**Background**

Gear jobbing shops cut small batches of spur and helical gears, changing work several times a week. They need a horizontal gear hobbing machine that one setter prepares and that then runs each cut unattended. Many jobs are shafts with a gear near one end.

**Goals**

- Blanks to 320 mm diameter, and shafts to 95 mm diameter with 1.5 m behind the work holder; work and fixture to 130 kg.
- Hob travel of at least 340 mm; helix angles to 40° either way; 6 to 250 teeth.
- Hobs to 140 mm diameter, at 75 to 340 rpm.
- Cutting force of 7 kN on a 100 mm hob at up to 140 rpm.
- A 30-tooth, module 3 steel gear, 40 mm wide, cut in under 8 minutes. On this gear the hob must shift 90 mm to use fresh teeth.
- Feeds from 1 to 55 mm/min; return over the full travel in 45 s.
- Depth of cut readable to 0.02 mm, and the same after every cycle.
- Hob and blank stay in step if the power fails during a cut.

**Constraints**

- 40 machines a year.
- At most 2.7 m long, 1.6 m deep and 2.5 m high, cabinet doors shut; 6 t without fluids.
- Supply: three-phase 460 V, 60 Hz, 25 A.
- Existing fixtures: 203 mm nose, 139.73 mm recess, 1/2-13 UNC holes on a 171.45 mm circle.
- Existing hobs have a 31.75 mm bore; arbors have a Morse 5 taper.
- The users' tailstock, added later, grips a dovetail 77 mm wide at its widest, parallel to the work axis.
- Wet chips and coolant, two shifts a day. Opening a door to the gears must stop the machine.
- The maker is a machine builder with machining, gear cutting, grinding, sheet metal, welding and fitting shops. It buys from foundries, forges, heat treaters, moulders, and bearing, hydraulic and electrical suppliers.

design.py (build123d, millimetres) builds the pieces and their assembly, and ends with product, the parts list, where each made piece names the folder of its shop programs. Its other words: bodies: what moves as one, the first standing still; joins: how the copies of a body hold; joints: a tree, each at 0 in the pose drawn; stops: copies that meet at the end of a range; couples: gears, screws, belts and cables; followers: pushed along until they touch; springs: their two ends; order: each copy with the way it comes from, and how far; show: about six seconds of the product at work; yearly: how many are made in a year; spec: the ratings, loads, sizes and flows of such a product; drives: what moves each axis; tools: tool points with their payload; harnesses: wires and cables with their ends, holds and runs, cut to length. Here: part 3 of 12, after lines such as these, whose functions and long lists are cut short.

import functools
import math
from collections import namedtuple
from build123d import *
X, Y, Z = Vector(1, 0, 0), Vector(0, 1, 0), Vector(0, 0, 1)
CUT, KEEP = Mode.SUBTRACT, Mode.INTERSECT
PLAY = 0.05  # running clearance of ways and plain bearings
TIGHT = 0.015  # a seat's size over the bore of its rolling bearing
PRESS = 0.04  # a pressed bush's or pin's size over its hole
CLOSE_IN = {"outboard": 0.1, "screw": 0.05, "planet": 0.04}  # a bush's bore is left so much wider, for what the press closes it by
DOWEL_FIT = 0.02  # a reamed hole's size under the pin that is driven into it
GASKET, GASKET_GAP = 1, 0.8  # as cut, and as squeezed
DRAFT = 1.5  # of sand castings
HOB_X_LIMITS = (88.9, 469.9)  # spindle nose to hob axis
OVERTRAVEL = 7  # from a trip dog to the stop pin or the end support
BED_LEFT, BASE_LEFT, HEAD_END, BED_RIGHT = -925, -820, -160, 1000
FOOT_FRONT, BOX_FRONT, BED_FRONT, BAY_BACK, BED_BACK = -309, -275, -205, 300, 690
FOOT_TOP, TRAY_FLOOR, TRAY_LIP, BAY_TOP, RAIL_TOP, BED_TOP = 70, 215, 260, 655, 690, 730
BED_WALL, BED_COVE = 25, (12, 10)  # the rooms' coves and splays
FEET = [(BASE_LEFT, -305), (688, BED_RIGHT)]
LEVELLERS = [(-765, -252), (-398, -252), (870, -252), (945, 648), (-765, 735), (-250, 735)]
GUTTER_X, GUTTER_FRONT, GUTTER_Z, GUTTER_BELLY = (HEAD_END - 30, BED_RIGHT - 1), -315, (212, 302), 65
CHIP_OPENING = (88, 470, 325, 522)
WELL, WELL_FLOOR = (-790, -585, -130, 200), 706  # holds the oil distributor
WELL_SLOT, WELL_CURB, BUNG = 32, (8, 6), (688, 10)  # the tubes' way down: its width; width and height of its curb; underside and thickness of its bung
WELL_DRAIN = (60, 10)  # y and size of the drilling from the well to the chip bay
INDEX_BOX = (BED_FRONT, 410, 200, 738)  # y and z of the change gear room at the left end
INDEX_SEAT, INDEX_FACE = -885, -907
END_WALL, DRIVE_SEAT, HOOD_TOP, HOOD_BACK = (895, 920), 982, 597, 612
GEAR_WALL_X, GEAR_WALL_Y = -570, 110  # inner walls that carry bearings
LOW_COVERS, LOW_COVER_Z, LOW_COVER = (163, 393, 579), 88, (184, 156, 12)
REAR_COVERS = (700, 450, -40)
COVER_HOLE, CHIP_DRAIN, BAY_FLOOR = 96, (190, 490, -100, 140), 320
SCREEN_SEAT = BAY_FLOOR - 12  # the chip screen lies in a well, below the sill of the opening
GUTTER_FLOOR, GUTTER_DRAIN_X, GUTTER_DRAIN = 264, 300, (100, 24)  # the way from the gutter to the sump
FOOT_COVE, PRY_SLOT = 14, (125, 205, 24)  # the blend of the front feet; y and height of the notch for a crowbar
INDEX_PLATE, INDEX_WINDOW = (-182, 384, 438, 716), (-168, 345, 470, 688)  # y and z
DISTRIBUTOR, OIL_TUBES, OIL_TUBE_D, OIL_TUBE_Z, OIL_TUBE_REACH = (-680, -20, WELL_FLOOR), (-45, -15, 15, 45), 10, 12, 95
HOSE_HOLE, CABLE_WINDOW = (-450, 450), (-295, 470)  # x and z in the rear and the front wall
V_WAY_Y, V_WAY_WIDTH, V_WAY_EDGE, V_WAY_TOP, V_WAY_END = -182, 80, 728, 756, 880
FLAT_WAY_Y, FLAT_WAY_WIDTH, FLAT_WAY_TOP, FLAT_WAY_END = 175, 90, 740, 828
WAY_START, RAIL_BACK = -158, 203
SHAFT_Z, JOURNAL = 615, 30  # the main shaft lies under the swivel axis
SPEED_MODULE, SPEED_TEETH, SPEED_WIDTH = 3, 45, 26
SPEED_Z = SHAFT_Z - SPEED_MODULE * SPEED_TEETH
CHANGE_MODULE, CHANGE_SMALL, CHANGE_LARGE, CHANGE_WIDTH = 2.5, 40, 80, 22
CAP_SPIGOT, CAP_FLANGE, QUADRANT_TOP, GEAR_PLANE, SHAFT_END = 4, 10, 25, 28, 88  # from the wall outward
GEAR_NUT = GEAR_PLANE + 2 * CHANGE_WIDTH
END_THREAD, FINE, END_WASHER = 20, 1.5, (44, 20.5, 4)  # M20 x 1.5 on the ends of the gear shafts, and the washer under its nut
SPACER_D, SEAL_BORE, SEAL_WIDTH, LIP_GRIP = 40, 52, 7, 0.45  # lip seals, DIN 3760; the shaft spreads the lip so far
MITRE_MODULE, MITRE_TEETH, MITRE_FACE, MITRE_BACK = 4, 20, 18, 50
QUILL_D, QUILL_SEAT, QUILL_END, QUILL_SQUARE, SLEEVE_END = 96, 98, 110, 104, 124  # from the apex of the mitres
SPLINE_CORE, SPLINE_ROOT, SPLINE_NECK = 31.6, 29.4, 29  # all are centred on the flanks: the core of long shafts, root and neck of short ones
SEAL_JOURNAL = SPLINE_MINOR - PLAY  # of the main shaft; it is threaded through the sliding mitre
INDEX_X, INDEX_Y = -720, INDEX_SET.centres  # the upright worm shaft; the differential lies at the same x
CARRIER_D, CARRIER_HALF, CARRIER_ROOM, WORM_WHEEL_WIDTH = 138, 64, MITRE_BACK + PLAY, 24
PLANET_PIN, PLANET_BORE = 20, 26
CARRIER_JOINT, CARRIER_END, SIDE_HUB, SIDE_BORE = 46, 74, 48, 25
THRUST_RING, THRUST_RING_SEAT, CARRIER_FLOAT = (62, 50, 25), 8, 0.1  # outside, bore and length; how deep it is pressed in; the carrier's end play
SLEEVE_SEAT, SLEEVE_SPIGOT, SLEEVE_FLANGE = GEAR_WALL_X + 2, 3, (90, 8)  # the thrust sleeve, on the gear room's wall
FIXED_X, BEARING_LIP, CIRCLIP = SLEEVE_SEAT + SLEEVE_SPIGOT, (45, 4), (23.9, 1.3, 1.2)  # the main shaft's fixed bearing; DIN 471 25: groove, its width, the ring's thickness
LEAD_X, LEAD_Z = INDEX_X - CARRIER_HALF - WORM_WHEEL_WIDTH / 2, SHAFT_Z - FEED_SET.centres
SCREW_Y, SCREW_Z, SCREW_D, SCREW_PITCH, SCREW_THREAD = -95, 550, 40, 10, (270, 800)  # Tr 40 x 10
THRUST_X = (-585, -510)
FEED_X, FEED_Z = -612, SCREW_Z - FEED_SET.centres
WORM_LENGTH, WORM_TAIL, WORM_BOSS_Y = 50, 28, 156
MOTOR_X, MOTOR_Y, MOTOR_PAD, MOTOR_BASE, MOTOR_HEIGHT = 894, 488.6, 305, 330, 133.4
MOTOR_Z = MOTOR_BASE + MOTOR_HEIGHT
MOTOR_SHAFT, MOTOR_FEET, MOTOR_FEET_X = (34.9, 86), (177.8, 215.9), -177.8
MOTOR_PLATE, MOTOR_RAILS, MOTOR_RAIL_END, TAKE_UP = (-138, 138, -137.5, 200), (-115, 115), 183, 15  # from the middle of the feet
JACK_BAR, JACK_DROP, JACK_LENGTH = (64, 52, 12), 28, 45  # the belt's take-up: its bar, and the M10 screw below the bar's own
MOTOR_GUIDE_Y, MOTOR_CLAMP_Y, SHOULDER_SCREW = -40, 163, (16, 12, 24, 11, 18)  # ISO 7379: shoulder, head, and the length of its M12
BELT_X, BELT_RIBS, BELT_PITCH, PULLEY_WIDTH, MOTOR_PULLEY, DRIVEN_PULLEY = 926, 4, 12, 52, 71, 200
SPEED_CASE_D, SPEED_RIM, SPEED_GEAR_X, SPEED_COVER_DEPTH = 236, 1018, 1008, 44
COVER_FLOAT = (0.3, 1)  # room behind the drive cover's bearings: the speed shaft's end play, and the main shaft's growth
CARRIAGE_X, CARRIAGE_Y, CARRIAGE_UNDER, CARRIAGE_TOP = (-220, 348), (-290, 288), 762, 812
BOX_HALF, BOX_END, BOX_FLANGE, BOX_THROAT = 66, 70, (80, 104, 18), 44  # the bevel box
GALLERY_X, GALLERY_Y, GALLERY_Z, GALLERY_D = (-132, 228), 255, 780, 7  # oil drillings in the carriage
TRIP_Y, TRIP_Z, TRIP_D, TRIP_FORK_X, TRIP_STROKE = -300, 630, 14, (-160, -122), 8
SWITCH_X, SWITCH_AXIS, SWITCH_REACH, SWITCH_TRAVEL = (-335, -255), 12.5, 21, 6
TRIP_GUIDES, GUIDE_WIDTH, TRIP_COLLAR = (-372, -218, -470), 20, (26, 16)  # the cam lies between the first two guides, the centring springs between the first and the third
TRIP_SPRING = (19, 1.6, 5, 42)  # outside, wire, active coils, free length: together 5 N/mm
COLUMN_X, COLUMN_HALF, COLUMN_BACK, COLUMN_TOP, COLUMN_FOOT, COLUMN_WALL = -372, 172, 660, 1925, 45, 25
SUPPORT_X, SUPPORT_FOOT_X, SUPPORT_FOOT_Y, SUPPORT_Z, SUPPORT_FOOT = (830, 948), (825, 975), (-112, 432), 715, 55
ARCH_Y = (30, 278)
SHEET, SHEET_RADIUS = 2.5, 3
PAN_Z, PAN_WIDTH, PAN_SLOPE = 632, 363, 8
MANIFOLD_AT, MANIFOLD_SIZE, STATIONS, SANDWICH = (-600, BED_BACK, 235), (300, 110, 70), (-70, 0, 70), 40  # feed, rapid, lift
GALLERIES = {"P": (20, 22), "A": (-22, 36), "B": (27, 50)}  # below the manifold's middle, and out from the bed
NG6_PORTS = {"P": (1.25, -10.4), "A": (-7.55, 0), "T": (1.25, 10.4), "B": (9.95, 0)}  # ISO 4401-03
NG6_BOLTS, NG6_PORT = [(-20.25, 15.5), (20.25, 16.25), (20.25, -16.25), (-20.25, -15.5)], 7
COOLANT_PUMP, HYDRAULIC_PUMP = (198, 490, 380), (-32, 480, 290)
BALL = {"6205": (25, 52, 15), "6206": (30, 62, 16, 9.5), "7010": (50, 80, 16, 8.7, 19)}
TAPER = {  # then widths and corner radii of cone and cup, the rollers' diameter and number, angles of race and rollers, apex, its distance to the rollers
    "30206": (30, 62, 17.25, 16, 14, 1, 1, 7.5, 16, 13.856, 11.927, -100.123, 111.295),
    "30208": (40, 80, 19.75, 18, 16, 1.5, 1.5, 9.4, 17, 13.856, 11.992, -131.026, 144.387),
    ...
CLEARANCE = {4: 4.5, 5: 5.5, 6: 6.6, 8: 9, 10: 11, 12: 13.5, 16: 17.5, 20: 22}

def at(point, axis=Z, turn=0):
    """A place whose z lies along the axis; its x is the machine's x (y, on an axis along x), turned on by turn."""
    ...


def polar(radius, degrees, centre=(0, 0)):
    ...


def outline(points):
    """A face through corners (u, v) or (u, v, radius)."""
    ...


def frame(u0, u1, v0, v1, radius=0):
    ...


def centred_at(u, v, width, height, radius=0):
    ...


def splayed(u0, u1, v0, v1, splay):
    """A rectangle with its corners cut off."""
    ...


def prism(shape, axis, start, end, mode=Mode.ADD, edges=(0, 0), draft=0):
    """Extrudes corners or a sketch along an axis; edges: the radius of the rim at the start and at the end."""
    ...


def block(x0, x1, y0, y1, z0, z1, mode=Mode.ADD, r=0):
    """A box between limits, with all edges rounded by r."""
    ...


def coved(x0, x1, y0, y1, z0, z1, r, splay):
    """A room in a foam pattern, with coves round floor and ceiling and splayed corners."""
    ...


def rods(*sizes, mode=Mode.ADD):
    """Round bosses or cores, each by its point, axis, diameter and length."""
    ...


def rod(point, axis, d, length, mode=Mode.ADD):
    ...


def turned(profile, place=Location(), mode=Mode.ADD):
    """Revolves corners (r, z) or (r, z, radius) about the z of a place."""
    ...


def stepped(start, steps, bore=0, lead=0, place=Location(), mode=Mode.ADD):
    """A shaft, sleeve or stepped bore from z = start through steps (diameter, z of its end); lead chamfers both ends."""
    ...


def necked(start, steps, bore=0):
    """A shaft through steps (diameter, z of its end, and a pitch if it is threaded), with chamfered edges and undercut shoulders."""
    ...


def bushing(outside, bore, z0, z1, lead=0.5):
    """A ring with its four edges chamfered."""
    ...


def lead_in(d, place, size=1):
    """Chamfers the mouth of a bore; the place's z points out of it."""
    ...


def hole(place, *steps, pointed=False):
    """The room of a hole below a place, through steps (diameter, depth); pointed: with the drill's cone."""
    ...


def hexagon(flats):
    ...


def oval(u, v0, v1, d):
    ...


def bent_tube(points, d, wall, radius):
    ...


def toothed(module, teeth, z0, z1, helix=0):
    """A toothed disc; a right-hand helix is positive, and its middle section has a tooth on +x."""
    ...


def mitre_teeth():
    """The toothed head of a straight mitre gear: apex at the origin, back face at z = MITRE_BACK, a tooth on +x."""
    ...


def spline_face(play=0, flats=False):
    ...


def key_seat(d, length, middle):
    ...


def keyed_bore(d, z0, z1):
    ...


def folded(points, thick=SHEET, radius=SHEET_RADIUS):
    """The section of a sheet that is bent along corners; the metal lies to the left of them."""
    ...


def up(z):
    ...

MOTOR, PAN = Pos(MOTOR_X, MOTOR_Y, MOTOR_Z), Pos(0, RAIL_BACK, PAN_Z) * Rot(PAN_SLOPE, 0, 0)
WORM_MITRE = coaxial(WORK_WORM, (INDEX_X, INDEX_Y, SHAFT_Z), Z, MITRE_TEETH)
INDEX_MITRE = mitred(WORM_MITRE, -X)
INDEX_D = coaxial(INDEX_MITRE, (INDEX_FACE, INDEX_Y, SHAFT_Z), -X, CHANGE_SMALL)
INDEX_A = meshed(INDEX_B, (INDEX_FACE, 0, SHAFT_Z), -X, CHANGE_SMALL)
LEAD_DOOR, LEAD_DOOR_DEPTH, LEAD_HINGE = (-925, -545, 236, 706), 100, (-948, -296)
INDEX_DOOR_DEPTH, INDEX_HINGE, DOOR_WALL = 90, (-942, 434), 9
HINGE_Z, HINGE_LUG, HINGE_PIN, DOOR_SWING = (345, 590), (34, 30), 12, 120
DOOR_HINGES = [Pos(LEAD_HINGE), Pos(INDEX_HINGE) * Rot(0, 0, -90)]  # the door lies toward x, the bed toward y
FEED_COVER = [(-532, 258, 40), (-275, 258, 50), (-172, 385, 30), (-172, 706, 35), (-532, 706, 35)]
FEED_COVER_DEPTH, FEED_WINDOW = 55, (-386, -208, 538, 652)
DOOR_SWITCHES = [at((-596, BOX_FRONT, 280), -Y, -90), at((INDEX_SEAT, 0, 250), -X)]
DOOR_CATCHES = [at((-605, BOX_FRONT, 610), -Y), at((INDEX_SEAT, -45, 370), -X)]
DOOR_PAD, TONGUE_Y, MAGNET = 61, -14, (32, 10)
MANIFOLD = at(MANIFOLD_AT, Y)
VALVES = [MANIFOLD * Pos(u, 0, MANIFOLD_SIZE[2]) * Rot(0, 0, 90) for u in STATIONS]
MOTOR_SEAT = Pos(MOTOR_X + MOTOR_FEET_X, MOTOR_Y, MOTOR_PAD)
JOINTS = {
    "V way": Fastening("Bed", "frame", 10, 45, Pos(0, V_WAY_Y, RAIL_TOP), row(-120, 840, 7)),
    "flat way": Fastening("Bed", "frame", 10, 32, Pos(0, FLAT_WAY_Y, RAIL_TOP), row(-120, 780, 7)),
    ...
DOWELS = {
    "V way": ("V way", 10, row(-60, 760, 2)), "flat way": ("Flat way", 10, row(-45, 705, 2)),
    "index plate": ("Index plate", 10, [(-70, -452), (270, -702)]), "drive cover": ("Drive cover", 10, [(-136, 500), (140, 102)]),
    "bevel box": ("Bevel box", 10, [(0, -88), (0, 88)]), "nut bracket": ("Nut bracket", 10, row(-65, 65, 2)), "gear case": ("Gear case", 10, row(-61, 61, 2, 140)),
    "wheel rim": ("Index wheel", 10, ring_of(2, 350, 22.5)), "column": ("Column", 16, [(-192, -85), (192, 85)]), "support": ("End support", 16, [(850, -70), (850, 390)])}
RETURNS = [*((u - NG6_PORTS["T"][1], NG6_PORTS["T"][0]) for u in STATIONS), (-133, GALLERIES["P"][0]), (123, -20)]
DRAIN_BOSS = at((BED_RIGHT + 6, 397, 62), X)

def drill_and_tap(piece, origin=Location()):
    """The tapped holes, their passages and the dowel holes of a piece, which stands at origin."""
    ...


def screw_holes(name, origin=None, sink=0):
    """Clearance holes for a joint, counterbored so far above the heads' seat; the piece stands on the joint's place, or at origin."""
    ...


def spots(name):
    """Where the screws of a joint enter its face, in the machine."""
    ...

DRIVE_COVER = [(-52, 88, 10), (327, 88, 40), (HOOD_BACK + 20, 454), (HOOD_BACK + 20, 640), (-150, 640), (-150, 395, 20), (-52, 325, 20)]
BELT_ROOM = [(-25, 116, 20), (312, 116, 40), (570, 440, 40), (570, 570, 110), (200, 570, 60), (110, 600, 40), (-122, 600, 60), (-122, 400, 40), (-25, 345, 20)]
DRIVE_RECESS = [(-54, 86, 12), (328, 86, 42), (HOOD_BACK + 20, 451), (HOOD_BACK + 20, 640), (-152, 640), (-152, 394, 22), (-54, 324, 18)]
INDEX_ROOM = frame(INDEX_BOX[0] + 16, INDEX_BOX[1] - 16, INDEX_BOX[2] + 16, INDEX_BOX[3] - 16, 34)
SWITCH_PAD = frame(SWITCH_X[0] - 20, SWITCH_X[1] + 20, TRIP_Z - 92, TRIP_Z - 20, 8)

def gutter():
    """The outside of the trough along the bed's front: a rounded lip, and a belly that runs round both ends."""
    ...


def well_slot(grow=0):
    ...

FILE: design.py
@functools.cache
def bed_casting():
    wall, hood = BED_WALL, END_WALL[0] + 10
    with BuildPart() as bed:
        # base, tall left end, gear boxes and chip bay
        prism([(BASE_LEFT, BED_FRONT, 30), (BED_RIGHT, BED_FRONT, 20), (BED_RIGHT, HOOD_BACK), (905, HOOD_BACK), (870, BED_BACK, 50), (BASE_LEFT, BED_BACK, 40)], "z", 0, TRAY_LIP)
        prism([(BASE_LEFT, BED_FRONT, 30), (HEAD_END, BED_FRONT), (HEAD_END, BED_BACK, 20), (BASE_LEFT, BED_BACK, 40)], "z", TRAY_LIP, BED_TOP)
        prism(frame(*INDEX_BOX, 50), "x", BED_LEFT, WELL[0] - 15, edges=(0, 7))
        prism([(BED_LEFT, 228, 65), (-262, 228, 60), (HEAD_END, 360, 40), (HEAD_END, BED_TOP, 45), (BED_LEFT, BED_TOP, 70)], "y", BED_FRONT + 60, BOX_FRONT, edges=(0, 8))
        prism([(BED_FRONT, TRAY_LIP), (BAY_BACK, TRAY_LIP), (BAY_BACK, 325, 20), (RAIL_BACK, 345, 30), (RAIL_BACK, BAY_TOP), (BED_FRONT, BAY_TOP)], "x", HEAD_END, SUPPORT_FOOT_X[1])
        prism([(HEAD_END, BAY_TOP), (SUPPORT_FOOT_X[1], BAY_TOP), (SUPPORT_FOOT_X[1], RAIL_TOP, 30), (HEAD_END, RAIL_TOP)], "y", BED_FRONT, V_WAY_Y + V_WAY_WIDTH / 2)
        block(HEAD_END, FLAT_WAY_END, FLAT_WAY_Y - FLAT_WAY_WIDTH / 2, RAIL_BACK, BAY_TOP, RAIL_TOP)
        # rear tray with the seats of motor and pumps
        prism([(HEAD_END, BAY_BACK), (hood, BAY_BACK), (hood, 570), (855, BED_BACK - 22, 40), (HEAD_END, BED_BACK - 22)], "z", TRAY_FLOOR, TRAY_LIP, CUT)
        for spot in spots("motor plate"):
            prism(frame(spot.X - 35, spot.X + 35, BAY_BACK - 15, MOTOR_Y + MOTOR_RAIL_END, 12), "z", TRAY_FLOOR, MOTOR_PAD)
        prism(centred_at(MOTOR_SEAT.position.X, MOTOR_Y + MOTOR_RAIL_END - 20, 70, 40, 8), "z", TRAY_FLOOR, MOTOR_PAD - 5)  # for the belt's jack screw
        for (x, y, z), half in ((COOLANT_PUMP, 98), (HYDRAULIC_PUMP, 130)):
            prism(frame(x - half, x + half, y - half, y + half, 25), "z", TRAY_FLOOR, z)
        # seat of the end support and hood over the belt
        prism(frame(*SUPPORT_FOOT_X, *SUPPORT_FOOT_Y, 40), "z", 520, SUPPORT_Z)
        rod((SUPPORT_FOOT_X[0], MOTOR_Y, MOTOR_Z), X, 304, hood - SUPPORT_FOOT_X[0], CUT)
        prism([(ARCH_Y[0], SUPPORT_Z), (ARCH_Y[0] + 20, 672, 25), (ARCH_Y[1], 662, 20), (ARCH_Y[1], SUPPORT_Z)], "x", SUPPORT_FOOT_X[0], SUPPORT_FOOT_X[1], CUT)
        prism([(BED_FRONT + 20, TRAY_LIP), (HOOD_BACK, TRAY_LIP), (HOOD_BACK, HOOD_TOP, 150), (BED_FRONT + 20, HOOD_TOP)], "x", hood, BED_RIGHT)
        prism([(BED_RIGHT - 30, HOOD_BACK), (BED_RIGHT, HOOD_BACK, 14), (BED_RIGHT, HOOD_BACK - 30), (BED_RIGHT + 40, HOOD_BACK + 40)], "z", 0, HOOD_TOP, CUT)
        block(962, BED_RIGHT, BED_FRONT - 20, BED_FRONT + 40, GUTTER_Z[0] + 20, 622, r=14)
        turned([(0, 0), (36, 0, 3), (40, -8), (0, -8)], DRAIN_BOSS)
        # gutter, frame of the chip opening and feet
        add(gutter())
        prism([(HEAD_END + 2, BED_FRONT), (HEAD_END + 2, GUTTER_FRONT + 22, 45), (960, GUTTER_FRONT + 22, 45), (960, BED_FRONT)], "z", GUTTER_FLOOR, GUTTER_Z[1], CUT)
        x0, x1, z0, z1 = CHIP_OPENING
        prism(frame(x0 - 58, x1 + 40, z0 - 32, z1 + 16, 25), "y", BED_FRONT, BED_FRONT - 18, edges=(0, 4))
        with BuildPart():
            for x0, x1 in FEET:
                prism(frame(x0, x1, FOOT_FRONT, BED_FRONT + 110, 55), "z", 0, FOOT_TOP, edges=(0, 26))
                toe, top = BED_FRONT - FOOT_COVE - 2, FOOT_TOP + FOOT_COVE + 2
                prism([(toe, 0), (toe, FOOT_TOP), (BED_FRONT, FOOT_TOP, FOOT_COVE), (BED_FRONT, top), (BED_FRONT + 5, top), (BED_FRONT + 5, 0)], "x", x0 + 32, x1 - 28)
            prism(splayed(BASE_LEFT, HEAD_END - 30, BED_BACK - 110, BED_BACK + 95, 25), "z", 0, FOOT_TOP, edges=(0, 16))
            prism(frame(790, BED_RIGHT, 500, BED_BACK + 6, 55), "z", 0, FOOT_TOP, edges=(0, 12))
            add([hinge * bed_lugs() for hinge in DOOR_HINGES])
        # rooms and the windows between them
        left, right, middle, rear = BASE_LEFT + wall, HEAD_END - wall, GEAR_WALL_X + wall, GEAR_WALL_Y + wall
        front, back, deck = BED_FRONT + wall, BED_BACK - wall, 400
        rooms = [(INDEX_SEAT + wall, GEAR_WALL_X, BOX_FRONT + wall, GEAR_WALL_Y, deck, 688), (middle, right, front, GEAR_WALL_Y, deck, 700),
                 (left, GEAR_WALL_X - 20, rear, back, deck, 688), (middle, right - 20, rear, back, deck, 685),
                 *[(x0, x1, y0, y1, wall, deck - wall) for x0, x1 in ((left, GEAR_WALL_X), (middle, right)) for y0, y1 in ((front, GEAR_WALL_Y), (rear, back))],
                 (HEAD_END, END_WALL[0], front, RAIL_BACK - wall, BAY_FLOOR, BAY_TOP - wall),
                 (INDEX_SEAT + wall, left + 40, front + 15, GEAR_WALL_Y - 15, 228, 360), (INDEX_SEAT + wall, left + 40, rear + 15, 380, 228, 360),
                 (800, END_WALL[0], front + 15, BAY_BACK - 40, 75, 280),
                 *[(x0, x1, y0, y1, wall, top) for x0, x1 in ((HEAD_END, 85), (110, 540), (565, END_WALL[0] - 50))
                   for y0, y1, top in ((front, BAY_BACK - wall, 295), (BAY_BACK, back, TRAY_FLOOR - wall))]]
        add([coved(*room, *BED_COVE) for room in rooms], mode=CUT)
        with BuildPart(mode=CUT):
            block(HEAD_END + 1, SUPPORT_FOOT_X[0] - 1, V_WAY_Y + V_WAY_WIDTH / 2, FLAT_WAY_Y - FLAT_WAY_WIDTH / 2, 560, RAIL_TOP)
            # the leads of the switches run behind the front wall, through the dry rooms and up into the column
            prism([(-830, 255, 12), (-275, 255, 12), (right, 375, 12), (right, 685, 12), (middle + 15, 685, 12), (middle + 15, deck - wall, 12), (-830, deck - wall, 12)],
                  "y", BOX_FRONT + wall, BED_FRONT)
            prism(frame(middle + 30, right - 15, deck + 15, 670, 12), "y", BED_FRONT, front)
            rods(((CABLE_WINDOW[0], BOX_FRONT, CABLE_WINDOW[1]), Y, 60, wall), ((GEAR_WALL_X - 12, -190, 655), X, 36, 70),
                 ((HOSE_HOLE[0], BED_BACK, HOSE_HOLE[1]), -Y, 70, wall))
            # the right end is cored out from below
            for y0, y1, top in ((front, -85, 200), (-25, 365, 60), (430, 580, 180)):
                prism([(y0, 0), (y1, 0), (y1, top, 15), (y0, top, 15)], "x", END_WALL[1] if y0 < 0 else 872, DRIVE_SEAT - 10)
            # windows in the ribs; openings for the column's leads, the chips, the tray's drain, the pumps and the low covers
            rods(*[((x, GEAR_WALL_Y - 5, z), Y, d, wall + 10) for x, z, d in ((-680, 150, 140), (-365, 150, 140), (-365, 540, 160))],
                 *[((x, BAY_BACK - wall - 5, 105), Y, 120, wall + 10) for x in (-20, 340, 700)],
                 *[((x - 10, y, z), X, 120, wall + 40) for x, y, z in ((GEAR_WALL_X, 400, 150), (right, 480, 105), (540, 40, 150), (540, 480, 105), (GEAR_WALL_X - 15, 500, 580))])
            prism(frame(COLUMN_X - 110, COLUMN_X + 110, 330, 600, 40), "z", 670, BED_TOP)
            prism(frame(*CHIP_DRAIN, 30), "z", 280, BAY_FLOOR)
            prism(frame(CHIP_DRAIN[0] - 26, CHIP_DRAIN[1] + 26, CHIP_DRAIN[2] - 3, CHIP_DRAIN[3] + 3, 8), "z", SCREEN_SEAT, BAY_FLOOR)
            prism(centred_at(GUTTER_DRAIN_X, GUTTER_FLOOR + GUTTER_DRAIN[1] / 2, *GUTTER_DRAIN, 8), "y", BED_FRONT, front + 15)
            prism(frame(*PRY_SLOT[:2], -12, PRY_SLOT[2], 10), "x", DRIVE_SEAT - 20, BED_RIGHT)
            rods(((400, 610, TRAY_FLOOR), -Z, 32, wall), *[(seat, -Z, d, seat[2] - 150) for seat, d in ((COOLANT_PUMP, 140), (HYDRAULIC_PUMP, 200))],
                 *[((x, y, LOW_COVER_Z), way, COVER_HOLE, wall + 20) for covers, y, way in ((LOW_COVERS, BED_FRONT, Y), (REAR_COVERS, BED_BACK, -Y)) for x in covers])
            prism(frame(*CHIP_OPENING, 10), "y", BED_FRONT - 20, front + 15)
            prism(frame(*WELL, 20), "z", WELL_FLOOR + WELL_CURB[1], BED_TOP)
            prism(outline(frame(*WELL, 20)) - well_slot(WELL_CURB[0]), "z", WELL_FLOOR, WELL_FLOOR + WELL_CURB[1])
            prism(well_slot(), "z", 680, WELL_FLOOR + WELL_CURB[1])
            prism(INDEX_ROOM, "x", BED_LEFT, INDEX_SEAT)
        # bosses for the thrust bearings, the speed shaft, the index mitres, the lead quadrant and the switches
        with BuildPart():
            rods(((THRUST_X[0], SCREW_Y, SCREW_Z), X, 104, THRUST_X[1] - THRUST_X[0] + 13), ((GEAR_WALL_X, 0, SHAFT_Z), X, 96, 36),
                 ((END_WALL[0] - 15, 0, SPEED_Z), X, 104, 20), (spots("quadrant 2")[0], Y, 36, CAP_FLANGE + 5))
            block(INDEX_X - QUILL_SEAT, INDEX_X + 70, INDEX_Y - 70, INDEX_Y + 70, SHAFT_Z - 70, 700)
            prism(SWITCH_PAD, "y", BOX_FRONT, TRIP_Y + SWITCH_AXIS)
        # window of the index gears; belt room and the hole for the motor's shaft
        with BuildPart(mode=CUT):
            prism(frame(*INDEX_WINDOW, 20), "x", INDEX_SEAT, INDEX_X - QUILL_SEAT)
            prism(BELT_ROOM, "x", END_WALL[1], BED_RIGHT)
            rod(MOTOR.position, X, 116, END_WALL[1] - MOTOR_X)
        # bosses for the worm shafts
        rods(*[((x, GEAR_WALL_Y, z), Y, 92, WORM_BOSS_Y - GEAR_WALL_Y) for x, z in ((FEED_X, FEED_Z), (LEAD_X, LEAD_Z))])
    return bed.part


def link(a, b, width):
    with BuildSketch() as sketch:
        SlotCenterPoint(((a[0] + b[0]) / 2, (a[1] + b[1]) / 2), a, width)
    return sketch.sketch


CARRIAGE_STOP = at((HOB_X_LIMITS[0] + CARRIAGE_X[0] - OVERTRAVEL - 60, 255, 708), X)
HOUSING = BALL["6206"][1] - TIGHT  # M6, for the ball bearings
FIXED_END = FIXED_X + BALL["6205"][2]


def make_bed():
    _, cup_d, cup = TAPER["30206"][:3]
    with BuildPart() as bed:
        add(bed_casting())
        with BuildPart(mode=CUT):
            prism(DRIVE_RECESS, "x", DRIVE_SEAT, BED_RIGHT)
            # main shaft, speed shaft and feed screw
            stepped(GEAR_WALL_X - 5, [(SLEEVE_FLANGE[0] + 2, SLEEVE_SEAT), (BALL["6205"][1], FIXED_END), (BEARING_LIP[0], FIXED_END + BEARING_LIP[1]), (HOUSING, END_WALL[1]), (66, BED_RIGHT)],
                    place=at((0, 0, SHAFT_Z), X))
            stepped(END_WALL[1] - 22, [(54, END_WALL[1] - 18), (HOUSING, END_WALL[1])], place=at((0, 0, SPEED_Z), X))
            stepped(THRUST_X[0], [(cup_d, THRUST_X[0] + cup), (55, THRUST_X[1] - cup), (cup_d, END_WALL[1]), (66, BED_RIGHT)], place=at((0, SCREW_Y, SCREW_Z), X))
            # worm shafts and feed motor
            for x, z, end in ((FEED_X, FEED_Z, WORM_BOSS_Y), (LEAD_X, LEAD_Z, WORM_BOSS_Y - 20)):
                stepped(BOX_FRONT, [(cup_d, GEAR_WALL_Y + cup), (SEAL_BORE, end)], place=at((x, 0, z), Y))
            add(hole(JOINTS["feed motor"].place, (101.6, BED_WALL + 15), (60, 130)))
            # index mitres
            stepped(-75, [(BOX_THROAT, -MITRE_BACK), (QUILL_D, QUILL_SEAT), (156, BED_TOP - SHAFT_Z)], place=at(WORM_MITRE.point))
            stepped(0, [(QUILL_D - 2, MITRE_BACK - 1), (QUILL_D, QUILL_SEAT)], place=at(INDEX_MITRE.point, -X))
            rod(CARRIAGE_STOP.position - X * 2, X, 16 - DOWEL_FIT, 42)
            rod((HEAD_END, WELL_DRAIN[0], WELL_FLOOR + WELL_DRAIN[1] / 2 + 0.5), -X, WELL_DRAIN[1], HEAD_END - WELL[1])
            add([hole(Pos(x, y, FOOT_TOP), (36, FOOT_TOP)) for x, y in LEVELLERS])
            rods(*[((x, y, HINGE_Z[0] - HINGE_LUG[1]), Z, HINGE_PIN - DOWEL_FIT, HINGE_Z[1] - HINGE_Z[0] + 2 * HINGE_LUG[1]) for x, y in (LEAD_HINGE, INDEX_HINGE)])
            add([hole(MANIFOLD * Pos(spot), (10, BED_WALL + 15)) for spot in RETURNS] + [hole(JOINTS["wall elbow"].place, (GALLERY_D, BED_WALL))])
        drill_and_tap("Bed")
    return bed.part


def v_section(play=0):
    half, flat = V_WAY_WIDTH / 2, V_WAY_WIDTH / 2 - (V_WAY_TOP - V_WAY_EDGE)
    return [(half, V_WAY_EDGE + play), (flat, V_WAY_TOP + play), (-flat, V_WAY_TOP + play), (-half, V_WAY_EDGE + play)]


def make_v_way():
    with BuildPart() as way:
        prism([(-V_WAY_WIDTH / 2, 0), (V_WAY_WIDTH / 2, 0), *[(y, z - RAIL_TOP) for y, z in v_section()]], "x", WAY_START, V_WAY_END)
        screw_holes("V way", sink=30)
        drill_and_tap("V way", JOINTS["V way"].place)
    return way.part


def make_flat_way():
    with BuildPart() as way:
        block(WAY_START, FLAT_WAY_END - 4, -FLAT_WAY_WIDTH / 2, FLAT_WAY_WIDTH / 2, 0, FLAT_WAY_TOP - RAIL_TOP)
        screw_holes("flat way", sink=30)
        drill_and_tap("Flat way", JOINTS["flat way"].place)
    return way.part


def make_leveller():
    """Hollow M36 x 2 jack screw; the anchor bolt passes through it."""
    with BuildPart() as screw:
        stepped(0, [(36, FOOT_TOP + 19)], lead=1.5)
        rod((0, 0, FOOT_TOP), Z, 29, 22)
        prism(hexagon(30), "z", FOOT_TOP + 22, FOOT_TOP + 42)
        rod((0, 0, 0), Z, 18, FOOT_TOP + 42, CUT)
    return screw.part


def flat_cover(name, shape, thick, edge=0):
    with BuildPart() as cover:
        prism(shape, "z", 0, thick, edges=(0, edge))
        screw_holes(name, sink=thick if JOINTS[name].grip < thick else 0)
    return cover.part


def centred(width, height, radius=0):
    return frame(-width / 2, width / 2, -height / 2, height / 2, radius)


def disc(d, u=0, v=0):
    with BuildSketch() as sketch:
        with Locations((u, v)):
            Circle(d / 2)
    return sketch.sketch


def make_low_cover():
    with BuildPart() as cover:
        prism(centred(*LOW_COVER[:2], 14), "z", GASKET_GAP, GASKET_GAP + LOW_COVER[2], edges=(0, 3))
        screw_holes("low cover 1", sink=LOW_COVER[2])
    return cover.part


def gasket(name, shape, *windows):
    """Lies on the face of a joint, round its screws and dowels."""
    with BuildPart() as sheet:
        prism(shape, "z", 0, GASKET)
        for window in (*windows, *[disc(DOWELS[name][1] + 1, *spot) for spot in (DOWELS[name][2] if name in DOWELS else ())]):
            prism(window, "z", 0, GASKET, CUT)
        screw_holes(name)
    return sheet.part


def make_low_gasket():
    return gasket("low cover 1", centred(*LOW_COVER[:2], 14), disc(COVER_HOLE))

def make_index_gasket():
    (y0, y1, z0, z1), (u0, u1, v0, v1) = INDEX_PLATE, INDEX_WINDOW
    return gasket("index plate", frame(y0, y1, -z1, -z0, 30), frame(u0, u1, -v1, -v0, 20))


def make_speed_gasket():
    half = (SHAFT_Z - SPEED_Z) / 2
    with BuildSketch() as window:
        add(oval(0, -half, half, SPEED_CASE_D - 24))
        add([disc(24, *spot) for spot in JOINTS["speed cover"].pattern], mode=CUT)
    return gasket("speed cover", oval(0, -half, half, SPEED_CASE_D), window.sketch)


def make_manifold_gasket():
    return gasket("manifold", centred(*MANIFOLD_SIZE[:2], 2), *[disc(11, *spot) for spot in RETURNS])


SCREEN_SHEET, SCREEN_LAP, SCREEN_LEG, SCREEN_SLOT, SCREEN_GRID = 2, 20, 20, (56, 3), (68, 14, 4, 14)


def make_chip_screen():
    """Keeps chips out of the coolant sump; its two legs hang in the drain of the chip bay."""
    long, wide = (CHIP_DRAIN[1] - CHIP_DRAIN[0]) / 2, (CHIP_DRAIN[3] - CHIP_DRAIN[2]) / 2 - 2
    bend = SCREEN_SHEET + SHEET_RADIUS
    with BuildPart() as screen:
        prism(folded([(wide, -SCREEN_LEG), (wide, SCREEN_SHEET), (-wide, SCREEN_SHEET), (-wide, -SCREEN_LEG)], SCREEN_SHEET), "x", 25 - long, long - 25)
        prism(centred(2 * (long + SCREEN_LAP), 2 * (wide - bend - 1), 6), "z", 0, SCREEN_SHEET)
        with BuildSketch():
            with GridLocations(*SCREEN_GRID):
                SlotOverall(*SCREEN_SLOT)
        extrude(amount=SCREEN_SHEET, mode=CUT)
    return screen.part


def make_bed_plate():
    return flat_cover("bed plate", centred(60, 36, 3), 1.5)


def feed_cover_casting():
    depth, wall = FEED_COVER_DEPTH, 9
    inside = [(-512, 280, 25), (-285, 280, 35), (-194, 392, 20), (-194, 684, 20), (-512, 684, 20)]
    bosses = [(-445, 458, 94), (-444, 379, 56), (-375, 400, 40)]
    x0, x1, z0, z1 = FEED_WINDOW
    with BuildPart() as cover:
        prism(FEED_COVER, "z", 0, depth, edges=(0, 14))
        for u, v in JOINTS["feed cover"].pattern:
            prism(disc(28, u, v), "z", 0, depth - 3, edges=(0, 3))
        prism(frame(x0 - 15, x1 + 15, z0 - 15, z1 + 15, 36), "z", depth - 20, depth + 6, edges=(0, 3))
        for u, v, d in bosses:
            prism(disc(d, u, v), "z", depth - 1, depth + 9, edges=(0, 3))
        for u in (-329, -249):
            prism([(u - 26, 492, 6), (u - 26, 438, 22), (u + 26, 438, 22), (u + 26, 492, 6)], "z", depth - 1, depth + 9, edges=(0, 3))
        turned([(0, depth - 1), (25, depth - 1), (25, depth + 24, 20), (0, depth + 24)], Pos(-467, 310))
        prism(inside, "z", 0, depth - wall, CUT)
        prism(frame(*FEED_WINDOW, 24), "z", 20, depth + 6, CUT)
        prism(link((TRIP_Z, -20), (TRIP_Z, BOX_FRONT - TRIP_Y), TRIP_D + 4), "x", -200, -160, CUT)
    return cover.part


def make_feed_cover():
    with BuildPart() as cover:
        add(feed_cover_casting())
        screw_holes("feed cover", sink=20)
    return cover.part


def bed_lugs():
    """They take a door's lugs between them; their heels stop it when open."""
    r, height = HINGE_LUG[0] / 2, HINGE_LUG[1]
    with BuildPart() as lugs:
        for z, inward in zip(HINGE_Z, (1, -1)):
            prism([(-r, -r, r - 1), (r, -r, r - 1), (r, 30), (40, 30), (40, 75), (-r, 45, 20)], "z", z - inward * height, z)
            block(0, r, r + 2, 40, z, z + inward * 14)
    return lugs.part


def door_lugs(hinge):
    with BuildPart() as lugs:
        for z, inward in zip(HINGE_Z, (1, -1)):
            prism(link((0, 0), (32, -18), HINGE_LUG[0]), "z", z + inward * PLAY, z + inward * HINGE_LUG[1], edges=(0, 5))
            prism(Rot(0, 0, DOOR_SWING) * outline(frame(-10, 0, 0, 26)), "z", z + inward * PLAY, z + inward * 14)
    add(hinge * lugs.part)


def door_pads(k, height):
    """Inside a door, for the interlock's tongue and the magnet."""
    with BuildPart() as pad:
        prism(centred(42, 20, 6), "z", DOOR_PAD, height)
    add(DOOR_SWITCHES[k] * Pos(0, TONGUE_Y) * pad.part)
    stepped(DOOR_PAD, [(MAGNET[0] - 4, height)], place=DOOR_CATCHES[k])


def lead_door_casting():
    x0, x1, z0, z1 = LEAD_DOOR
    wall, face = DOOR_WALL, BOX_FRONT - PLAY
    with BuildPart() as door:
        prism(frame(*LEAD_DOOR, 68), "y", face, face - LEAD_DOOR_DEPTH, edges=(0, 36))
        door_lugs(DOOR_HINGES[0])
        prism(frame(x0 + wall, x1 - wall, z0 + wall, z1 - wall, 59), "y", face, face - LEAD_DOOR_DEPTH + wall, CUT, edges=(0, 27))
        door_pads(0, LEAD_DOOR_DEPTH - 6)
    return door.part


def make_lead_door():
    with BuildPart() as door:
        add(lead_door_casting())
        rod((*LEAD_HINGE, 0), Z, HINGE_PIN + 0.1, BED_TOP, CUT)
        drill_and_tap("Lead door")
    return door.part


def index_door_body(inset):
    y0, y1, z0, z1 = INDEX_BOX
    face, crown = BED_LEFT - PLAY, BED_LEFT - PLAY - INDEX_DOOR_DEPTH + inset
    with BuildPart() as body:
        prism(frame(y0 + inset, y1 - inset, z0 + inset, z1 - inset, 50 - inset), "x", face, crown, edges=(0, 38 - inset))
        prism([(crown + 74, y0 - 5), (crown - 2, y0 + 140 + inset / 4), (crown - 2, y0 - 5)], "z", z0, z1, CUT)
    return body.part


def index_door_casting():
    with BuildPart() as door:
        add(index_door_body(0))
        door_lugs(DOOR_HINGES[1])
        add(index_door_body(DOOR_WALL), mode=CUT)
        door_pads(1, INDEX_SEAT - BED_LEFT + INDEX_DOOR_DEPTH - 6)
    return door.part


def make_index_door():
    with BuildPart() as door:
        add(index_door_casting())
        rod((*INDEX_HINGE, 0), Z, HINGE_PIN + 0.1, BED_TOP, CUT)
        rod(INDEX_KNOB.position, X, 10, DOOR_WALL, CUT)
        drill_and_tap("Index door")
    return door.part


INDEX_KNOB = at((BED_LEFT - PLAY - INDEX_DOOR_DEPTH, -30, 440), -X)


def make_door_knob():
    with BuildPart() as knob:
        turned([(0, -11), (3.8, -11), (5, -9.8), (5, -2.5), (3.8, -2.5), (3.8, 0), (10, 0), (10, 16), (20, 22, 4), (20, 36, 8), (0, 36)])
    return knob.part


THRUST_RING_X = INDEX_X - CARRIER_END - THRUST_RING[2]


def index_plate_casting():
    with BuildPart() as plate:
        prism(frame(*INDEX_PLATE, 30), "x", INDEX_SEAT - GASKET_GAP, INDEX_FACE)
        rod(INDEX_A.point, X, 96, THRUST_RING_X + THRUST_RING_SEAT - INDEX_FACE)
        rod(INDEX_D.point, X, 96, INDEX_SEAT - INDEX_FACE + 6)
        rod(spots("quadrant 1")[0], X, 36, CAP_FLANGE + 2)
    return plate.part


def make_index_plate():
    """Closes the gear room and carries the two index shafts."""
    with BuildPart() as plate:
        add(index_plate_casting())
        stepped(-100, [(THRUST_RING[0], INDEX_FACE - THRUST_RING_X), (54, -80), (HOUSING, 0)], place=at(INDEX_A.point, -X), mode=CUT)
        stepped(-40, [(54, -CAP_SPIGOT - BALL["6206"][2]), (HOUSING, 0)], place=at(INDEX_D.point, -X), mode=CUT)
        screw_holes("index plate", Location(), sink=20)
        drill_and_tap("Index plate")
    return plate.part


def drive_cover_casting():
    with BuildPart() as cover:
        prism([(BED_FRONT, 0), (HOOD_BACK, 0), (HOOD_BACK, HOOD_TOP, 150), (BED_FRONT, HOOD_TOP)], "x", DRIVE_SEAT, BED_RIGHT, edges=(0, 14))
        prism(DRIVE_COVER, "x", DRIVE_SEAT, BED_RIGHT, KEEP)
        prism(oval(0, SPEED_Z, SHAFT_Z, SPEED_CASE_D + 8), "x", DRIVE_SEAT, SPEED_RIM, edges=(0, 3))
        prism(oval(0, SPEED_Z, SHAFT_Z, SPEED_CASE_D - 30), "x", SPEED_GEAR_X - 2, SPEED_RIM, CUT)
        for spot in spots("speed cover"):
            rod(spot, -X, 24, 20)
    return cover.part


def make_drive_cover():
    """Flush cover of the belt, with the oval case of the speed gears. It slides off its two bearings, which stay on their shafts."""
    with BuildPart() as cover:
        add(drive_cover_casting())
        for z, end_play in zip((SPEED_Z, SHAFT_Z), COVER_FLOAT):
            stepped(DRIVE_SEAT, [(BALL["6206"][1], DRIVE_SEAT + BALL["6206"][2] + end_play), (SEAL_BORE, SPEED_RIM)], place=at((0, 0, z), X), mode=CUT)
            lead_in(BALL["6206"][1], at((DRIVE_SEAT, 0, z), -X))
        screw_holes("drive cover", Location(), sink=12)
        drill_and_tap("Drive cover")
    return cover.part


SPEED_PLUGS = [at((-118, -94, 18), -X), at((0, -188, 18), -Y)]  # M10 x 1: the speed gears' bath is filled to the first, so that the smallest gear dips, and drained by the second
SPEED_PLATE = (0, 17, 94, 36, 4)  # the raised field for the table of speeds


def speed_cover_casting(rim=GASKET_GAP):
    half, depth, wall = (SHAFT_Z - SPEED_Z) / 2, SPEED_COVER_DEPTH, 7
    grow = 2 * (GASKET_GAP - rim) * math.tan(math.radians(DRAFT))
    with BuildPart() as room:
        prism(oval(0, -half, half, SPEED_CASE_D - 16), "z", rim, depth - wall, edges=(0, 5), draft=DRAFT)
        for u, v in JOINTS["speed cover"].pattern:
            prism(link((u, v), (1.5 * u, v), 24), "z", rim, depth, CUT)
    with BuildPart() as cover:
        prism(oval(0, -half, half, SPEED_CASE_D + grow), "z", rim, depth, edges=(0, 12), draft=DRAFT)
        prism(centred_at(*SPEED_PLATE), "z", depth - 1, depth + 1.5, draft=DRAFT)
        for plug in SPEED_PLUGS:
            prism(centred_at(*tuple((plug * up(-10)).position)[:2], 24 + grow, 24 + grow, 3 + grow / 2), "z", rim, 30, draft=DRAFT)
        add(room.part, mode=CUT)
    return cover.part


def make_speed_cover():
    with BuildPart() as cover:
        add(speed_cover_casting())
        screw_holes("speed cover", sink=10)
        add([hole(plug * up(4), (16, 4), (10, 32)) for plug in SPEED_PLUGS], mode=CUT)
    return cover.part


def make_drip_pan():
    """Sheds the coolant from the back of the hob head, over the motors."""
    with BuildPart() as pan:
        prism(folded([(572, 712), polar(PAN_WIDTH, PAN_SLOPE, (RAIL_BACK, PAN_Z)), (RAIL_BACK, PAN_Z), (RAIL_BACK, PAN_Z - 34)]), "x", HEAD_END + 4, SUPPORT_FOOT_X[0] - 4)
        notch = outline([(560, 400), (560, 350), (735, 325, 200), (SUPPORT_FOOT_X[0], 209), (SUPPORT_FOOT_X[0], 400)])
        extrude(PAN * notch, 60, both=True, mode=CUT)
        screw_holes("drip pan", Location())
        drill_and_tap("Drip pan")
    return pan.part


MOTOR_SLOTS = [(u, *slot) for u in MOTOR_RAILS for slot in (  # place, width of the slot and of its recess, and the recess's floor
    (MOTOR_CLAMP_Y, 14, 20, JOINTS["motor plate"].grip), (MOTOR_GUIDE_Y, SHOULDER_SCREW[0] + 0.5, SHOULDER_SCREW[2] + 2, SHOULDER_SCREW[1] - 0.1))]


def make_motor_plate():
    """Slides on two shoulder screws to tighten the belt, and is clamped behind the motor, where a key reaches."""
    joint, thick = JOINTS["motor plate"], MOTOR_BASE - MOTOR_PAD
    with BuildPart() as plate:
        prism(frame(*MOTOR_PLATE, 10), "z", 0, thick)
        for u, v, slot, recess, floor in MOTOR_SLOTS:
            prism(oval(u, v - TAKE_UP, v + TAKE_UP, slot), "z", 0, thick, CUT)
            prism(oval(u, v - TAKE_UP, v + TAKE_UP, recess), "z", floor, thick, CUT)
        drill_and_tap("Motor plate", joint.place)
    return plate.part


def make_jack_bar():
    """Hangs behind the motor plate; its screw bears on the bed and draws the plate back."""
    width, height, thick = JACK_BAR
    with BuildPart() as bar:
        prism(frame(-width / 2, width / 2, -12, height - 12, 4), "z", 0, thick)
        rod((0, JACK_DROP, 0), Z, 10, thick, CUT)
        screw_holes("jack bar")
    return bar.part


def make_stop_bar():
    with BuildPart() as bar:
        block(-274, 274, -8, 8, 28, 44)
        screw_holes("stop bar")
    return bar.part


def make_stop_bar_post():
    return spacer(24, CLEARANCE[8], 28)


def make_catch_post():
    """Carries the magnet that keeps a door shut."""
    return spacer(24, CLEARANCE[6], DOOR_PAD - MAGNET[1])


def spacer(outside, bore, length):
    with BuildPart() as part:
        bushing(outside, bore, 0, length)
    return part.part


def ring(outside, bore, length):
    with BuildPart() as part:
        stepped(0, [(outside, length)], bore)
    return part.part


def make_trip_guide():
    with BuildPart() as guide:
        prism([(-32, 0), (32, 0), (32, 10), (15, 10), (15, 40, 10), (-15, 40, 10), (-15, 10), (-32, 10)], "x", -GUIDE_WIDTH / 2, GUIDE_WIDTH / 2)
        rod((-GUIDE_WIDTH / 2, 0, BOX_FRONT - TRIP_Y), X, TRIP_D + 0.1, GUIDE_WIDTH, CUT)
        screw_holes("trip guide 1")
    return guide.part


def make_trip_rod():
    with BuildPart() as bar:
        stepped(TRIP_GUIDES[2] - GUIDE_WIDTH, [(TRIP_D, 392)], lead=1)
    return bar.part


def collar(d, length, lead, bore=TRIP_D):
    """Set on its rod by an M6 screw on +x."""
    with BuildPart() as part:
        stepped(-length / 2, [(d, length / 2)], bore, lead)
        rod((0, 0, 0), X, 6, d, CUT)
    return part.part


def make_trip_dog():
    return collar(36, 22, 1)


def make_trip_collar():
    return collar(*TRIP_COLLAR, 1)


SPRING_COLLAR_X, TRIP_SPRING_LENGTH = (TRIP_GUIDES[0] + TRIP_GUIDES[2]) / 2, (TRIP_GUIDES[0] - TRIP_GUIDES[2] - GUIDE_WIDTH - TRIP_COLLAR[1]) / 2


def make_trip_spring():
    """One on each side of a collar brings the rod back to the middle, off both switches."""
    outside, wire = TRIP_SPRING[:2]
    return ring(outside, outside - 2 * wire, TRIP_SPRING_LENGTH)


def make_trip_cam():
    """Its ends stop the rod on the guides; its ramps press the two limit switches."""
    with BuildPart() as cam:
        half = (TRIP_GUIDES[1] - TRIP_GUIDES[0] - GUIDE_WIDTH) / 2 - TRIP_STROKE
        side = [(16, 29), (12, 36), (12, half), (TRIP_D / 2, half)]
        turned([*side, *[(r, -z) for r, z in side[::-1]]])
        rod((0, 0, 0), X, 6, 20, CUT)
    return cam.part


def make_trip_fork():
    drop, out, half = TRIP_Z - JOINTS["trip fork"].place.position.Z, CARRIAGE_Y[0] - TRIP_Y, (TRIP_FORK_X[1] - TRIP_FORK_X[0]) / 2
    with BuildPart() as fork:
        block(-half, half, drop + 4, 11, 0, 22)
        rod((-half, drop, out), X, 28, 2 * half, CUT)
        screw_holes("trip fork", sink=10)
    return fork.part


def make_manifold():
    """Subplate for three NG6 valves. The feed and the rapid valve share galleries A and B."""
    length, height, depth = MANIFOLD_SIZE
    with BuildPart() as manifold:
        prism(centred(length, height), "z", GASKET_GAP, depth)
        for place in VALVES:
            for name, spot in NG6_PORTS.items():
                add(hole(MANIFOLD.inverse() * place * Pos(spot), (NG6_PORT - 0.5, depth - GALLERIES[name][1] + 1 if name in GALLERIES else depth), pointed=True), mode=CUT)
        for spot in RETURNS[len(STATIONS):]:
            rod((*spot, 0), Z, 6, GALLERIES["P"][1], CUT)
        screw_holes("manifold", sink=depth)
        drill_and_tap("Manifold", MANIFOLD)
    return manifold.part


OIL_TUBE = [(0, -4, OIL_TUBE_Z), (0, -OIL_TUBE_REACH, OIL_TUBE_Z), (0, -OIL_TUBE_REACH, -30)], OIL_TUBE_D, 1, 20


def make_oil_tube():
    """From the distributor down into the gear room."""
    return bent_tube(*OIL_TUBE)


def make_well_bung():
    """Shuts the gear room off from the well, round the four tubes."""
    with BuildPart() as bung:
        prism(well_slot(0.5), "z", BUNG[0], sum(BUNG))
        rods(*[(foot, Z, OIL_TUBE_D, 30) for foot in TUBE_FEET], mode=CUT)
    return bung.part


# Three of the tubes go on through reducers as copper pipes: to the differential's worm wheel, the main shaft's bearing and the feed wheel
DRIP_D, DRIP_WALL, DRIP_BEND, DRIP_Z = 6, 1, 12, 638
REDUCER_FLATS, REDUCER_SOCKET, REDUCER_WAIST = (17, 14), 9, 8  # cutting-ring nuts at the tube and at the pipe; how far each goes in, and what lies between
TUBE_FEET = [Vector(DISTRIBUTOR) + Vector(OIL_TUBE[0][-1]) + X * u for u in OIL_TUBES]
DRIP_WAYS = {
    "Lead drip pipe": [(LEAD_X, TUBE_FEET[0].Y), (LEAD_X, -63)],
    "Bearing drip pipe": [(GEAR_WALL_X - 60, -66), (GEAR_WALL_X - 22, -52), (GEAR_WALL_X - 22, -14)],
    "Feed drip pipe": [(FEED_X - 4, SCREW_Y + 20)]}


def drip_pipe(name):
    """Corners and sizes of a pipe, from the foot of its oil tube."""
    foot = TUBE_FEET[list(DRIP_WAYS).index(name)]
    way = [tuple(Vector(x, y, DRIP_Z) - foot) for x, y in [(foot.X, foot.Y), *DRIP_WAYS[name]]]
    return [(0, 0, -REDUCER_WAIST), *way], DRIP_D, DRIP_WALL, DRIP_BEND


def make_lead_drip_pipe():
    return bent_tube(*drip_pipe("Lead drip pipe"))


def make_bearing_drip_pipe():
    return bent_tube(*drip_pipe("Bearing drip pipe"))


def make_feed_drip_pipe():
    return bent_tube(*drip_pipe("Feed drip pipe"))


# ---------------------------------------------------------------- drives in the bed

def v_grooves(pitch_d):
    """SPZ grooves, ISO 4183."""
    r, slope = pitch_d / 2, math.tan(math.radians(18))
    for k in range(BELT_RIBS):
        z = PULLEY_WIDTH / 2 + (k - (BELT_RIBS - 1) / 2) * BELT_PITCH
        turned([(r + h, z + side * (4.25 + h * slope)) for h, side in ((-9, -1), (3, -1), (3, 1), (-9, 1))], mode=CUT)


def make_motor_pulley():
    with BuildPart() as pulley:
        stepped(-18, [(60, 0), (MOTOR_PULLEY + 4, PULLEY_WIDTH)])
        v_grooves(MOTOR_PULLEY)
        keyed_bore(MOTOR_SHAFT[0], -18, PULLEY_WIDTH)
        rod((0, 0, -9), -X, 6, 40, CUT)
    return pulley.part


def pulley_recesses():
    """As cast, on both sides of the web."""
    hub, rim = 34, DRIVEN_PULLEY / 2 - 18
    for mouth, web in ((-10, 19), (PULLEY_WIDTH + 10, PULLEY_WIDTH - 19)):
        turned([(hub - 2, mouth), (hub + 1, web, 5), (rim - 1, web, 5), (rim + 2, mouth)], mode=CUT)


def make_driven_pulley():
    with BuildPart() as pulley:
        stepped(0, [(DRIVEN_PULLEY + 4, PULLEY_WIDTH), (44, DRIVE_SEAT - BELT_X)])
        v_grooves(DRIVEN_PULLEY)
        pulley_recesses()
        keyed_bore(36, 0, DRIVE_SEAT - BELT_X)
    return pulley.part


def make_belt():
    """About the driven pulley; x and y are the machine's y and z."""
    def loop(height, z):
        centre, large, small = Vector(MOTOR_Y, MOTOR_Z - SPEED_Z), DRIVEN_PULLEY / 2 + height, MOTOR_PULLEY / 2 + height
        line, spread = math.degrees(math.atan2(centre.Y, centre.X)), math.degrees(math.acos((large - small) / centre.length))
        a, b, c = (Vector(*polar(large, line + turn), z) for turn in (spread, 180, -spread))
        d, e, f = (Vector(*polar(small, line + turn), z) + centre for turn in (-spread, 0, spread))
        return Wire([Edge.make_three_point_arc(a, b, c), Edge.make_line(c, d), Edge.make_three_point_arc(d, e, f), Edge.make_line(f, a)])

    slope, section = math.tan(math.radians(18)), [(4, 2), (2.4, 2)]
    for k in range(BELT_RIBS):
        z = PULLEY_WIDTH / 2 + (k - (BELT_RIBS - 1) / 2) * BELT_PITCH
        section += [(h, z + side * (4.25 + h * slope)) for h, side in ((2.4, -1), (-6, -1), (-6, 1), (2.4, 1))]
    section += [(2.4, PULLEY_WIDTH - 2), (4, PULLEY_WIDTH - 2)]
    with BuildPart() as belt:
        sweep(Face(Wire.make_polygon([loop(h, z).position_at(0) for h, z in section])), loop(0, 0))
    return belt.part


def make_speed_gear():
    with BuildPart() as gear:
        toothed(SPEED_MODULE, SPEED_TEETH, 0, SPEED_WIDTH)
        rod((0, 0, 0), -Z, 40, SPEED_GEAR_X - DRIVE_SEAT - BALL["6206"][2])
        keyed_bore(JOURNAL, -10, SPEED_WIDTH)
    return gear.part


SPEED_NUT = SPEED_GEAR_X + SPEED_WIDTH
SEAT = JOURNAL + TIGHT
SPEED_END = [(SEAT, DRIVE_SEAT + BALL["6206"][2]), (JOURNAL, SPEED_NUT - 2), (END_THREAD, SPEED_NUT + 17, FINE)]
SPEED_KEY, SIDE_KEY, CHANGE_KEY = SPEED_GEAR_X + 9, 54, GEAR_PLANE + CHANGE_WIDTH - 2
GEAR_END = [(SEAT, -CAP_SPIGOT), (JOURNAL, GEAR_NUT - 2), (END_THREAD, SHAFT_END, FINE)]
MAIN_SPLINES, INDEX_SPLINES = (HOB_X_LIMITS[0] - SLEEVE_END - 15, HOB_X_LIMITS[1] + BOX_END + 20), (INDEX_FACE - INDEX_X + 45, -55)
FEED_NUTS = FEED_X - WORM_WHEEL_WIDTH / 2


def make_speed_shaft():
    with BuildPart() as shaft:
        necked(END_WALL[1] - 19, [(SEAT, END_WALL[1] - 2), (40, BELT_X), (36, DRIVE_SEAT), *SPEED_END])
        key_seat(36, 40, BELT_X + PULLEY_WIDTH / 2)
        key_seat(JOURNAL, 25, SPEED_KEY)
    return shaft.part


def make_main_shaft():
    """Splined where the carriage's mitre slides, and keyed at its left end for the differential. It is located at that end, and floats at the other."""
    with BuildPart() as shaft:
        necked(INDEX_X + 33, [(SIDE_BORE, FIXED_X), (SIDE_BORE + TIGHT, FIXED_END), (SEAL_JOURNAL, HEAD_END + 20), (SPLINE_CORE, MAIN_SPLINES[1] + 30), (36, DRIVE_SEAT), *SPEED_END])
        turned(frame(CIRCLIP[0] / 2, SIDE_BORE, FIXED_X - CIRCLIP[1], FIXED_X), mode=CUT)
        prism(spline_face(PLAY), "z", *MAIN_SPLINES)
        key_seat(JOURNAL, 25, SPEED_KEY)
        key_seat(SIDE_BORE, 25, INDEX_X + SIDE_KEY)
    return shaft.part


def make_side_gear():
    with BuildPart() as gear:
        mitre_teeth()
        necked(MITRE_BACK - 3, [(60, MITRE_BACK), (SIDE_HUB - PLAY, CARRIER_END)])
        keyed_bore(SIDE_BORE, 20, 80)
    return gear.part


def make_planet():
    with BuildPart() as gear:
        mitre_teeth()
        rod((0, 0, 20), Z, PLANET_BORE, 40, CUT)
    return gear.part


def make_planet_bush():
    with BuildPart() as bush:
        stepped(MITRE_BACK - MITRE_FACE, [(PLANET_BORE + PRESS, MITRE_BACK)], PLANET_PIN + CLOSE_IN["planet"], 0.5)
    return bush.part


def make_planet_pin():
    """Only its upper end is pressed into the carrier."""
    with BuildPart() as pin:
        stepped(-CARRIER_HALF, [(PLANET_PIN - PLAY, MITRE_BACK + 1), (PLANET_PIN + PRESS, CARRIER_HALF + 2)], lead=0.8)
    return pin.part
